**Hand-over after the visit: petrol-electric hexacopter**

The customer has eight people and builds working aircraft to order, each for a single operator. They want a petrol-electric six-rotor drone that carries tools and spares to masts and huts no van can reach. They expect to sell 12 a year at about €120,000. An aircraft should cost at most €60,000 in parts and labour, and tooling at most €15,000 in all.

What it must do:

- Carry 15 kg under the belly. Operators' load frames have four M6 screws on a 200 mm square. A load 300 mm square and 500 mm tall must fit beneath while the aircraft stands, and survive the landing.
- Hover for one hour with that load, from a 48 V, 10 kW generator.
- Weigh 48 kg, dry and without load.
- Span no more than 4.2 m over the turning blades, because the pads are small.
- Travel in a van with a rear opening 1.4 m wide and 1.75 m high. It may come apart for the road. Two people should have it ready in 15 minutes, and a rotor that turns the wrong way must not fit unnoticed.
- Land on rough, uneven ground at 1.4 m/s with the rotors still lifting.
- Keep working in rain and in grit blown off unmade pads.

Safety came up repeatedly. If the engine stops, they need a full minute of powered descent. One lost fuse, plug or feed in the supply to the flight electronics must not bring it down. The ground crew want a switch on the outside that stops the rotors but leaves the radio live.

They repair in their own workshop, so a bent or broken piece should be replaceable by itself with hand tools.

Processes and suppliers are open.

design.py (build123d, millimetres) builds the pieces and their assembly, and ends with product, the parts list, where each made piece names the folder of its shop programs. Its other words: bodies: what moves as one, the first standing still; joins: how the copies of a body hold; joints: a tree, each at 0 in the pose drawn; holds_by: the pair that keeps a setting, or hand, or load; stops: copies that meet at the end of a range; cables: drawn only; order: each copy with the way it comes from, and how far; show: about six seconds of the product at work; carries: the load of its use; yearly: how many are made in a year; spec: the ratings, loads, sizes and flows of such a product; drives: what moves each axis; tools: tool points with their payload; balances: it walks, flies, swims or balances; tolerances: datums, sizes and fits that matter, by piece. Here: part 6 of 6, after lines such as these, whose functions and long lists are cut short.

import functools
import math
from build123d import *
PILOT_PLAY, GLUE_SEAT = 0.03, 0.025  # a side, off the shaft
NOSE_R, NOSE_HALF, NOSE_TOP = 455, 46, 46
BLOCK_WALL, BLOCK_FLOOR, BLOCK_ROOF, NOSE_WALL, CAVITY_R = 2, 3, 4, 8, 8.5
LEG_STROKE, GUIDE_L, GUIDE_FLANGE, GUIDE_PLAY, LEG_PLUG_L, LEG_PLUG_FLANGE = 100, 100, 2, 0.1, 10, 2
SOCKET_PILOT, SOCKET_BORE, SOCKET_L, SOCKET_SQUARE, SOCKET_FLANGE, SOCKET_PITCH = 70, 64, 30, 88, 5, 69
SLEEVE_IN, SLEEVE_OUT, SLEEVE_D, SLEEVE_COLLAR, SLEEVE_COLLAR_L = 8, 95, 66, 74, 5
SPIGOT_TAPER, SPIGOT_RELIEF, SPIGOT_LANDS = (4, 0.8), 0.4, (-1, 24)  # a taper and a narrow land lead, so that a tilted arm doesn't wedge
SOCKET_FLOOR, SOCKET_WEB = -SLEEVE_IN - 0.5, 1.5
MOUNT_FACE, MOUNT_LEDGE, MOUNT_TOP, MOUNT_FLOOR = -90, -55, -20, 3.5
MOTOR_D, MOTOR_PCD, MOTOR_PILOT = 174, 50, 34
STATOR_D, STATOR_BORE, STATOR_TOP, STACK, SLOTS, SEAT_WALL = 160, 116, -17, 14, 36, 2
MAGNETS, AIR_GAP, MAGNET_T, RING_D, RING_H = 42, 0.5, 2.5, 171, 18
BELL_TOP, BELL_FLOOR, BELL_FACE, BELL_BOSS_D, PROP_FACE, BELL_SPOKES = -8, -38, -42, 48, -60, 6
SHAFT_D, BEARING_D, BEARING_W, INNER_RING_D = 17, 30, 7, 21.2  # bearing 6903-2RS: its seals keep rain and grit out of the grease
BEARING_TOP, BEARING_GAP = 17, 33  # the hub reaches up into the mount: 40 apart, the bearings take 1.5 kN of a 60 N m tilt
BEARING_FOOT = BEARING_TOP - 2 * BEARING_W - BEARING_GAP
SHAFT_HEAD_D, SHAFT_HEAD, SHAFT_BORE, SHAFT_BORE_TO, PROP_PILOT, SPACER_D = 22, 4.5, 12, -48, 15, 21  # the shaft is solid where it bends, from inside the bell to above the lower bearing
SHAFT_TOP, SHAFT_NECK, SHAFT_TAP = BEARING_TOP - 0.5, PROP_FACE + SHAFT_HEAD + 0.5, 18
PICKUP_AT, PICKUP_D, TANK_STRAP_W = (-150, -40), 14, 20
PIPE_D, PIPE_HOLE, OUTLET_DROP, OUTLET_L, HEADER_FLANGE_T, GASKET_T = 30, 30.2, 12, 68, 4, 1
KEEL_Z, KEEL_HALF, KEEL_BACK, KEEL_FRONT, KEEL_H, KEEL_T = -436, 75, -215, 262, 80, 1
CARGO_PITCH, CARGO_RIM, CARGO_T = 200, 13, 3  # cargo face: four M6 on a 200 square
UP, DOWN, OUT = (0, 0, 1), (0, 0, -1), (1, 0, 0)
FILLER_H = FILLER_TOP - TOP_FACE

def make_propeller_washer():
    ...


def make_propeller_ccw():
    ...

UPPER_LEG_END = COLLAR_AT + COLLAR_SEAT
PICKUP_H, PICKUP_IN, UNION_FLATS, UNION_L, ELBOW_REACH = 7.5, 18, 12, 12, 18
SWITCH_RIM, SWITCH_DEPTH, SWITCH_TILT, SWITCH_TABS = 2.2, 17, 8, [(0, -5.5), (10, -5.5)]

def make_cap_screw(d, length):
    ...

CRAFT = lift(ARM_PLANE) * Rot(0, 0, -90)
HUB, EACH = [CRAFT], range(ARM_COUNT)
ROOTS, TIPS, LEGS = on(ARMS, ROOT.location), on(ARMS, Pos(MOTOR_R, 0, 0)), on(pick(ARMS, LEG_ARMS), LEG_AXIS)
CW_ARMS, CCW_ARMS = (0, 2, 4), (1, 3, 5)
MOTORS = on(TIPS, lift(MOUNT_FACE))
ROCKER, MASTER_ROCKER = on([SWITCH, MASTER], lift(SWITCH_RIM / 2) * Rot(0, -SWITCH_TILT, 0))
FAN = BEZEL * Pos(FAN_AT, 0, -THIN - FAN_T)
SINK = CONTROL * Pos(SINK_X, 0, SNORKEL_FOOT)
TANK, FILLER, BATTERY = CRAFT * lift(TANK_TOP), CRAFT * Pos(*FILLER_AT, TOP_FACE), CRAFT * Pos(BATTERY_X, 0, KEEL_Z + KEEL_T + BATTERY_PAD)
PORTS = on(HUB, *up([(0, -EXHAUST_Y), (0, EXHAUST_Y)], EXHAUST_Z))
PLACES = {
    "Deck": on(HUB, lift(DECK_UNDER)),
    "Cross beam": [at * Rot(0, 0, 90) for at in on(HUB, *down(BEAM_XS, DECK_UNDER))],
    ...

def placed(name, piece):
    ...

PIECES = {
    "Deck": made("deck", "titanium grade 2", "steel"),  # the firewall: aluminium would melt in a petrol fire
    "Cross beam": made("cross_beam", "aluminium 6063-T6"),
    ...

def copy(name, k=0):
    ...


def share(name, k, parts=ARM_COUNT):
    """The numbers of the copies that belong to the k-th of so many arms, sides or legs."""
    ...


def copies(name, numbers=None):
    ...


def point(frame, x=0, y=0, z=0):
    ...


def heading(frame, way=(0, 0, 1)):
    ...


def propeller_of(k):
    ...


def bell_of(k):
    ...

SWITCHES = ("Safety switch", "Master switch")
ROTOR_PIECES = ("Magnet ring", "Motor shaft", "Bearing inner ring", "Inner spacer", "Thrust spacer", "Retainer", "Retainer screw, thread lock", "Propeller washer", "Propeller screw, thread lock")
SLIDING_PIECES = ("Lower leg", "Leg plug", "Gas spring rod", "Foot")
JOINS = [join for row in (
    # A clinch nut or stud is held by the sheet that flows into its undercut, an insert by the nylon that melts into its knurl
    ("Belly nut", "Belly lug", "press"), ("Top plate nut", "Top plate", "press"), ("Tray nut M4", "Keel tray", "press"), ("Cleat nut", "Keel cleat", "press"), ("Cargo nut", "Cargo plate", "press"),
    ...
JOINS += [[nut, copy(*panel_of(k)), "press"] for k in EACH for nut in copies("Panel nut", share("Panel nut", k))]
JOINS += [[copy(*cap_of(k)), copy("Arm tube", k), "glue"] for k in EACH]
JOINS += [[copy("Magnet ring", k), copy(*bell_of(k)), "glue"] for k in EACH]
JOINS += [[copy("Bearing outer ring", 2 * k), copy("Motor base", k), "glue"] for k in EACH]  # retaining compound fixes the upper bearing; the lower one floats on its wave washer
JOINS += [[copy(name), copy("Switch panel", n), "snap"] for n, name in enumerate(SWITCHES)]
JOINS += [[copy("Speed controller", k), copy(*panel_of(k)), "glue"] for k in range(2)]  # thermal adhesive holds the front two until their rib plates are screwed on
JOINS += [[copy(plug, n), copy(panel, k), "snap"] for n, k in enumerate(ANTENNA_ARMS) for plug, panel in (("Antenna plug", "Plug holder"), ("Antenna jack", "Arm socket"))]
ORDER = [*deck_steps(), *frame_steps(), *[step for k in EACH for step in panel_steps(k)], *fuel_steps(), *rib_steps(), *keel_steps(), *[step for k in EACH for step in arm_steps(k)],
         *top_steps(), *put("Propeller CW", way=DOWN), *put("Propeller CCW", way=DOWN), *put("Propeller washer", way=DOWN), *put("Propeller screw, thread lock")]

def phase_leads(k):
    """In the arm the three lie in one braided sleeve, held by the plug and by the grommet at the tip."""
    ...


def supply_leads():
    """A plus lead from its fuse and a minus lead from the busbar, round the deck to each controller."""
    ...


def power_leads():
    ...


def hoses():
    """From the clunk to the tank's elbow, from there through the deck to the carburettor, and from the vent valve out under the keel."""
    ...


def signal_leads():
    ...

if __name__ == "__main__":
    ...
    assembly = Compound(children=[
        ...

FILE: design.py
        *placed("Propeller CCW", make_propeller_ccw()),  # Propeller CCW
        *placed("Propeller washer", make_propeller_washer()),  # Propeller washer
        *placed("Propeller screw, thread lock", make_cap_screw(5, 30)),  # Propeller screw, thread lock
    ])


def toleranced(seat, *fits):
    """seat: a point on the face that the piece sits on; a fit is a point on a round face, its class and its roughness."""
    return {"general": "ISO 2768-mK", "datums": [seat], "features": [{"at": at, "size": size, "ra": ra} for at, size, ra in fits]}


ROTOR_NAMES = [f"rotor {k + 1}" for k in EACH]
SPINS = [-1 if k in CW_ARMS else 1 for k in EACH]
LEG_NAMES = [f"leg {n + 1}" for n in range(len(LEGS))]
FANS = {"fan": FAN, "controller fan": SINK}

product = {
    "name": "Petrol-electric heavy-lift hexacopter drone",
    "yearly": 12,
    "pieces": PIECES,
    "bodies": {"frame": ["Deck-1"], "fan": ["Fan rotor-1"], "controller fan": ["Controller fan rotor-1"], "rocker": ["Safety switch rocker-1"], "master rocker": ["Master switch rocker-1"],
               **{name: [copy(piece, n) for piece in SLIDING_PIECES] for n, name in enumerate(LEG_NAMES)},
               **{ROTOR_NAMES[k]: [propeller_of(k), copy(*bell_of(k)), *[name for piece in ROTOR_PIECES for name in copies(piece, share(piece, k))]] for k in EACH}},
    "joins": JOINS,
    "joints": [*[{"name": name, "type": "hinge", "on": "frame", "moves": name, "at": tuple(at.position), "axis": UP} for name, at in zip(ROTOR_NAMES, MOTORS)],
               *[{"name": name, "type": "hinge", "on": "frame", "moves": name, "at": tuple(at.position), "axis": heading(at)} for name, at in FANS.items()],
               *[{"name": name, "type": "slide", "on": "frame", "moves": name, "at": tuple(point(at, z=UPPER_LEG_END)), "axis": heading(at, DOWN), "range": [0, LEG_STROKE]} for name, at in zip(LEG_NAMES, LEGS)],
               *[{"name": name.lower(), "type": "hinge", "on": "frame", "moves": body, "at": tuple(at.position), "axis": heading(at, (0, 1, 0)), "range": [0, 2 * SWITCH_TILT],
                  "holds_by": [copy(name + " rocker"), copy(name)]} for name, body, at in zip(SWITCHES, ("rocker", "master rocker"), (ROCKER, MASTER_ROCKER))]],
    "stops": [{"joint": name, "at": end, "between": [copy("Gas spring rod", n), copy("Gas spring", n)]} for n, name in enumerate(LEG_NAMES) for end in (0, LEG_STROKE)],
    # A rotor turns at 1815 rpm and 6.5 N m in a fully laden hover, and at 2700 rpm at peak torque; "speed" is that without a propeller.
    "drives": [*[{"joint": ROTOR_NAMES[k], "by": [copy("Stator core", k), copy("Magnet ring", k)], "rated": 8, "peak": 14, "speed": 19800, "brake": False} for k in EACH],
               {"joint": "fan", "by": ["Fan frame-1", "Fan rotor-1"], "rated": 0.005, "peak": 0.01, "speed": 16800, "brake": False},
               {"joint": "controller fan", "by": ["Controller fan frame-1", "Controller fan rotor-1"], "rated": 0.008, "peak": 0.016, "speed": 44400, "brake": False}],
    "tools": [{"on": "Cargo plate-1", "at": tuple(point(CRAFT, CARGO_PITCH / 2, 0, KEEL_Z - CARGO_T)), "payload_kg": 15}],
    "carries": [{"on": ["Cargo plate-1"], "newtons": 150}],
    "balances": True,
    # 48 V bus, 180 A in a fully laden hover and 620 A for seconds: the alternator's three phases (35 mm2, 171 A) feed the generator controller (210 A), and the battery (450 A),
    #   fused in its case and plugged in behind the nose lid, lies across that output. Plus goes through main fuse, current sensor and contactor to the fuse block (35 mm2),
    #   minus straight to the busbar. Each rotor: a 125 A fuse and a 10 mm2 pair to its 120 A controller, and three 8 mm2 phase leads through the arm's plug.
    #   No encoder, no brake. The generator controller drives its own 48 V fan. All leads have silicone insulation, for 180 deg C. The yellow ones are the petrol and vent hoses
    # Master switch, in a side panel: one pole grounds the ignition at the generator controller's stop input, the other turns the battery off at its protection board.
    # 48 V auxiliary, 5 A, twice: the power board has two halves, each with its own feed, plug, fuse, diode and surge clamp, and either keeps the aircraft flying. Each branch has a fuse.
    #   From the generator controller: 5 V, 1 A for the flight controller's main input, and 12 V, 1 A for the radio.
    #   From the battery's plug: 5 V, 1 A for the flight controller's reserve input, 12 V, 1 A for nose fan and camera, and 48 V for the contactor's coil.
    #   The flight controller feeds the receiver, the current sensor and the fuel level sender from either input.
    # Safety switch: it reverses the coil, which opens the contactor and cuts all six drives and no avionics. The contactor is bistable: no lost feed, fuse, plug or lead drops it in flight.
    # Two CAN buses share the lead from one motor controller to the next: the first enters at one end from the main plug, the second at the other end from the reserve plug.
    #   Every plug latches, and only the two feeds are alike.
    "cables": [*[lead for k in EACH for lead in phase_leads(k)], *supply_leads(), *power_leads(), *signal_leads(), *hoses()],
    "tolerances": {  # the seats of the rotor bearings, those that set the air gap, and the pilots of motor and arm
        "Motor base": toleranced((MOTOR_PCD / 2, 8, 0), ((BEARING_D / 2, 0, BEARING_TOP - BEARING_W), "H7", 0.8), ((STATOR_BORE / 2 - GLUE_SEAT, 0, STATOR_TOP - STACK / 2), "h7", 1.6),
                                 ((MOTOR_PILOT / 2 - PILOT_PLAY, 0, MOUNT_FLOOR / 2), "h7", 1.6)),
        "Motor shaft": toleranced((SHAFT_HEAD_D / 2 - 1, 0, SHAFT_NECK), ((SHAFT_D / 2, 0, BEARING_FOOT), "js6", 0.8)),
        **{name: toleranced((SPACER_D / 2, 0, BELL_FLOOR), ((SHAFT_D / 2, 0, BELL_FACE), "H7", 1.6), ((RING_D / 2, 0, STATOR_TOP - STACK / 2), "H7", 1.6)) for name in ("Motor bell CW", "Motor bell CCW")},
        "Motor mount": toleranced((0, MOTOR_PCD / 2, MOUNT_FACE), ((MOTOR_PILOT / 2, 0, MOUNT_FACE + MOUNT_FLOOR / 2), "H7", 1.6)),
        "Arm block": toleranced((NOSE_R, 0, SOCKET_SQUARE / 2 - 3), ((NOSE_R - NOSE_WALL / 2, 0, SOCKET_PILOT / 2), "H7", 1.6)),
        "Arm socket": toleranced((0, SOCKET_SQUARE / 2 - 3, 0), ((0, SOCKET_BORE / 2, SOCKET_FLANGE), "H7", 1.6), ((0, SOCKET_PILOT / 2 - PILOT_PLAY, SOCKET_FLOOR / 2), "h7", 1.6)),
        "Arm sleeve": toleranced((0, SLEEVE_COLLAR / 2 - 2, SOCKET_L), *[((0, SOCKET_BORE / 2 - PILOT_PLAY, z + step), "h7", 1.6) for z, step in zip(SPIGOT_LANDS, (-1, 1))])},
    "order": ORDER,
    "show": [{"move": {"master switch": 2 * SWITCH_TILT, "safety switch": 2 * SWITCH_TILT, **dict.fromkeys(FANS, 360)}, "seconds": 0.6},
             {"move": {**dict.fromkeys(FANS, 1440), **{name: 360 * spin for name, spin in zip(ROTOR_NAMES, SPINS)}}, "seconds": 1.6},
             {"move": {**dict.fromkeys(FANS, 5040), **{name: 3240 * spin for name, spin in zip(ROTOR_NAMES, SPINS)}}, "seconds": 4, "steady": True}],
    "spec": {"grams": 48000,
             "volts": 48, "watts": 10000,
             "flows": [{"of": "petrol", "in": tuple(point(FILLER, z=FILLER_H - 5)), "out": tuple(point(TANK * Pos(PICKUP_AT), 2 - ELBOW_REACH, 0, PICKUP_H)), "bore": 3.5},
                       {"of": "exhaust gas", "in": tuple(point(PORTS[0], z=5)), "out": tuple(point(PLACES["Outlet pipe"][0], z=OUTLET_L - 10)), "bore": 20}]},
}
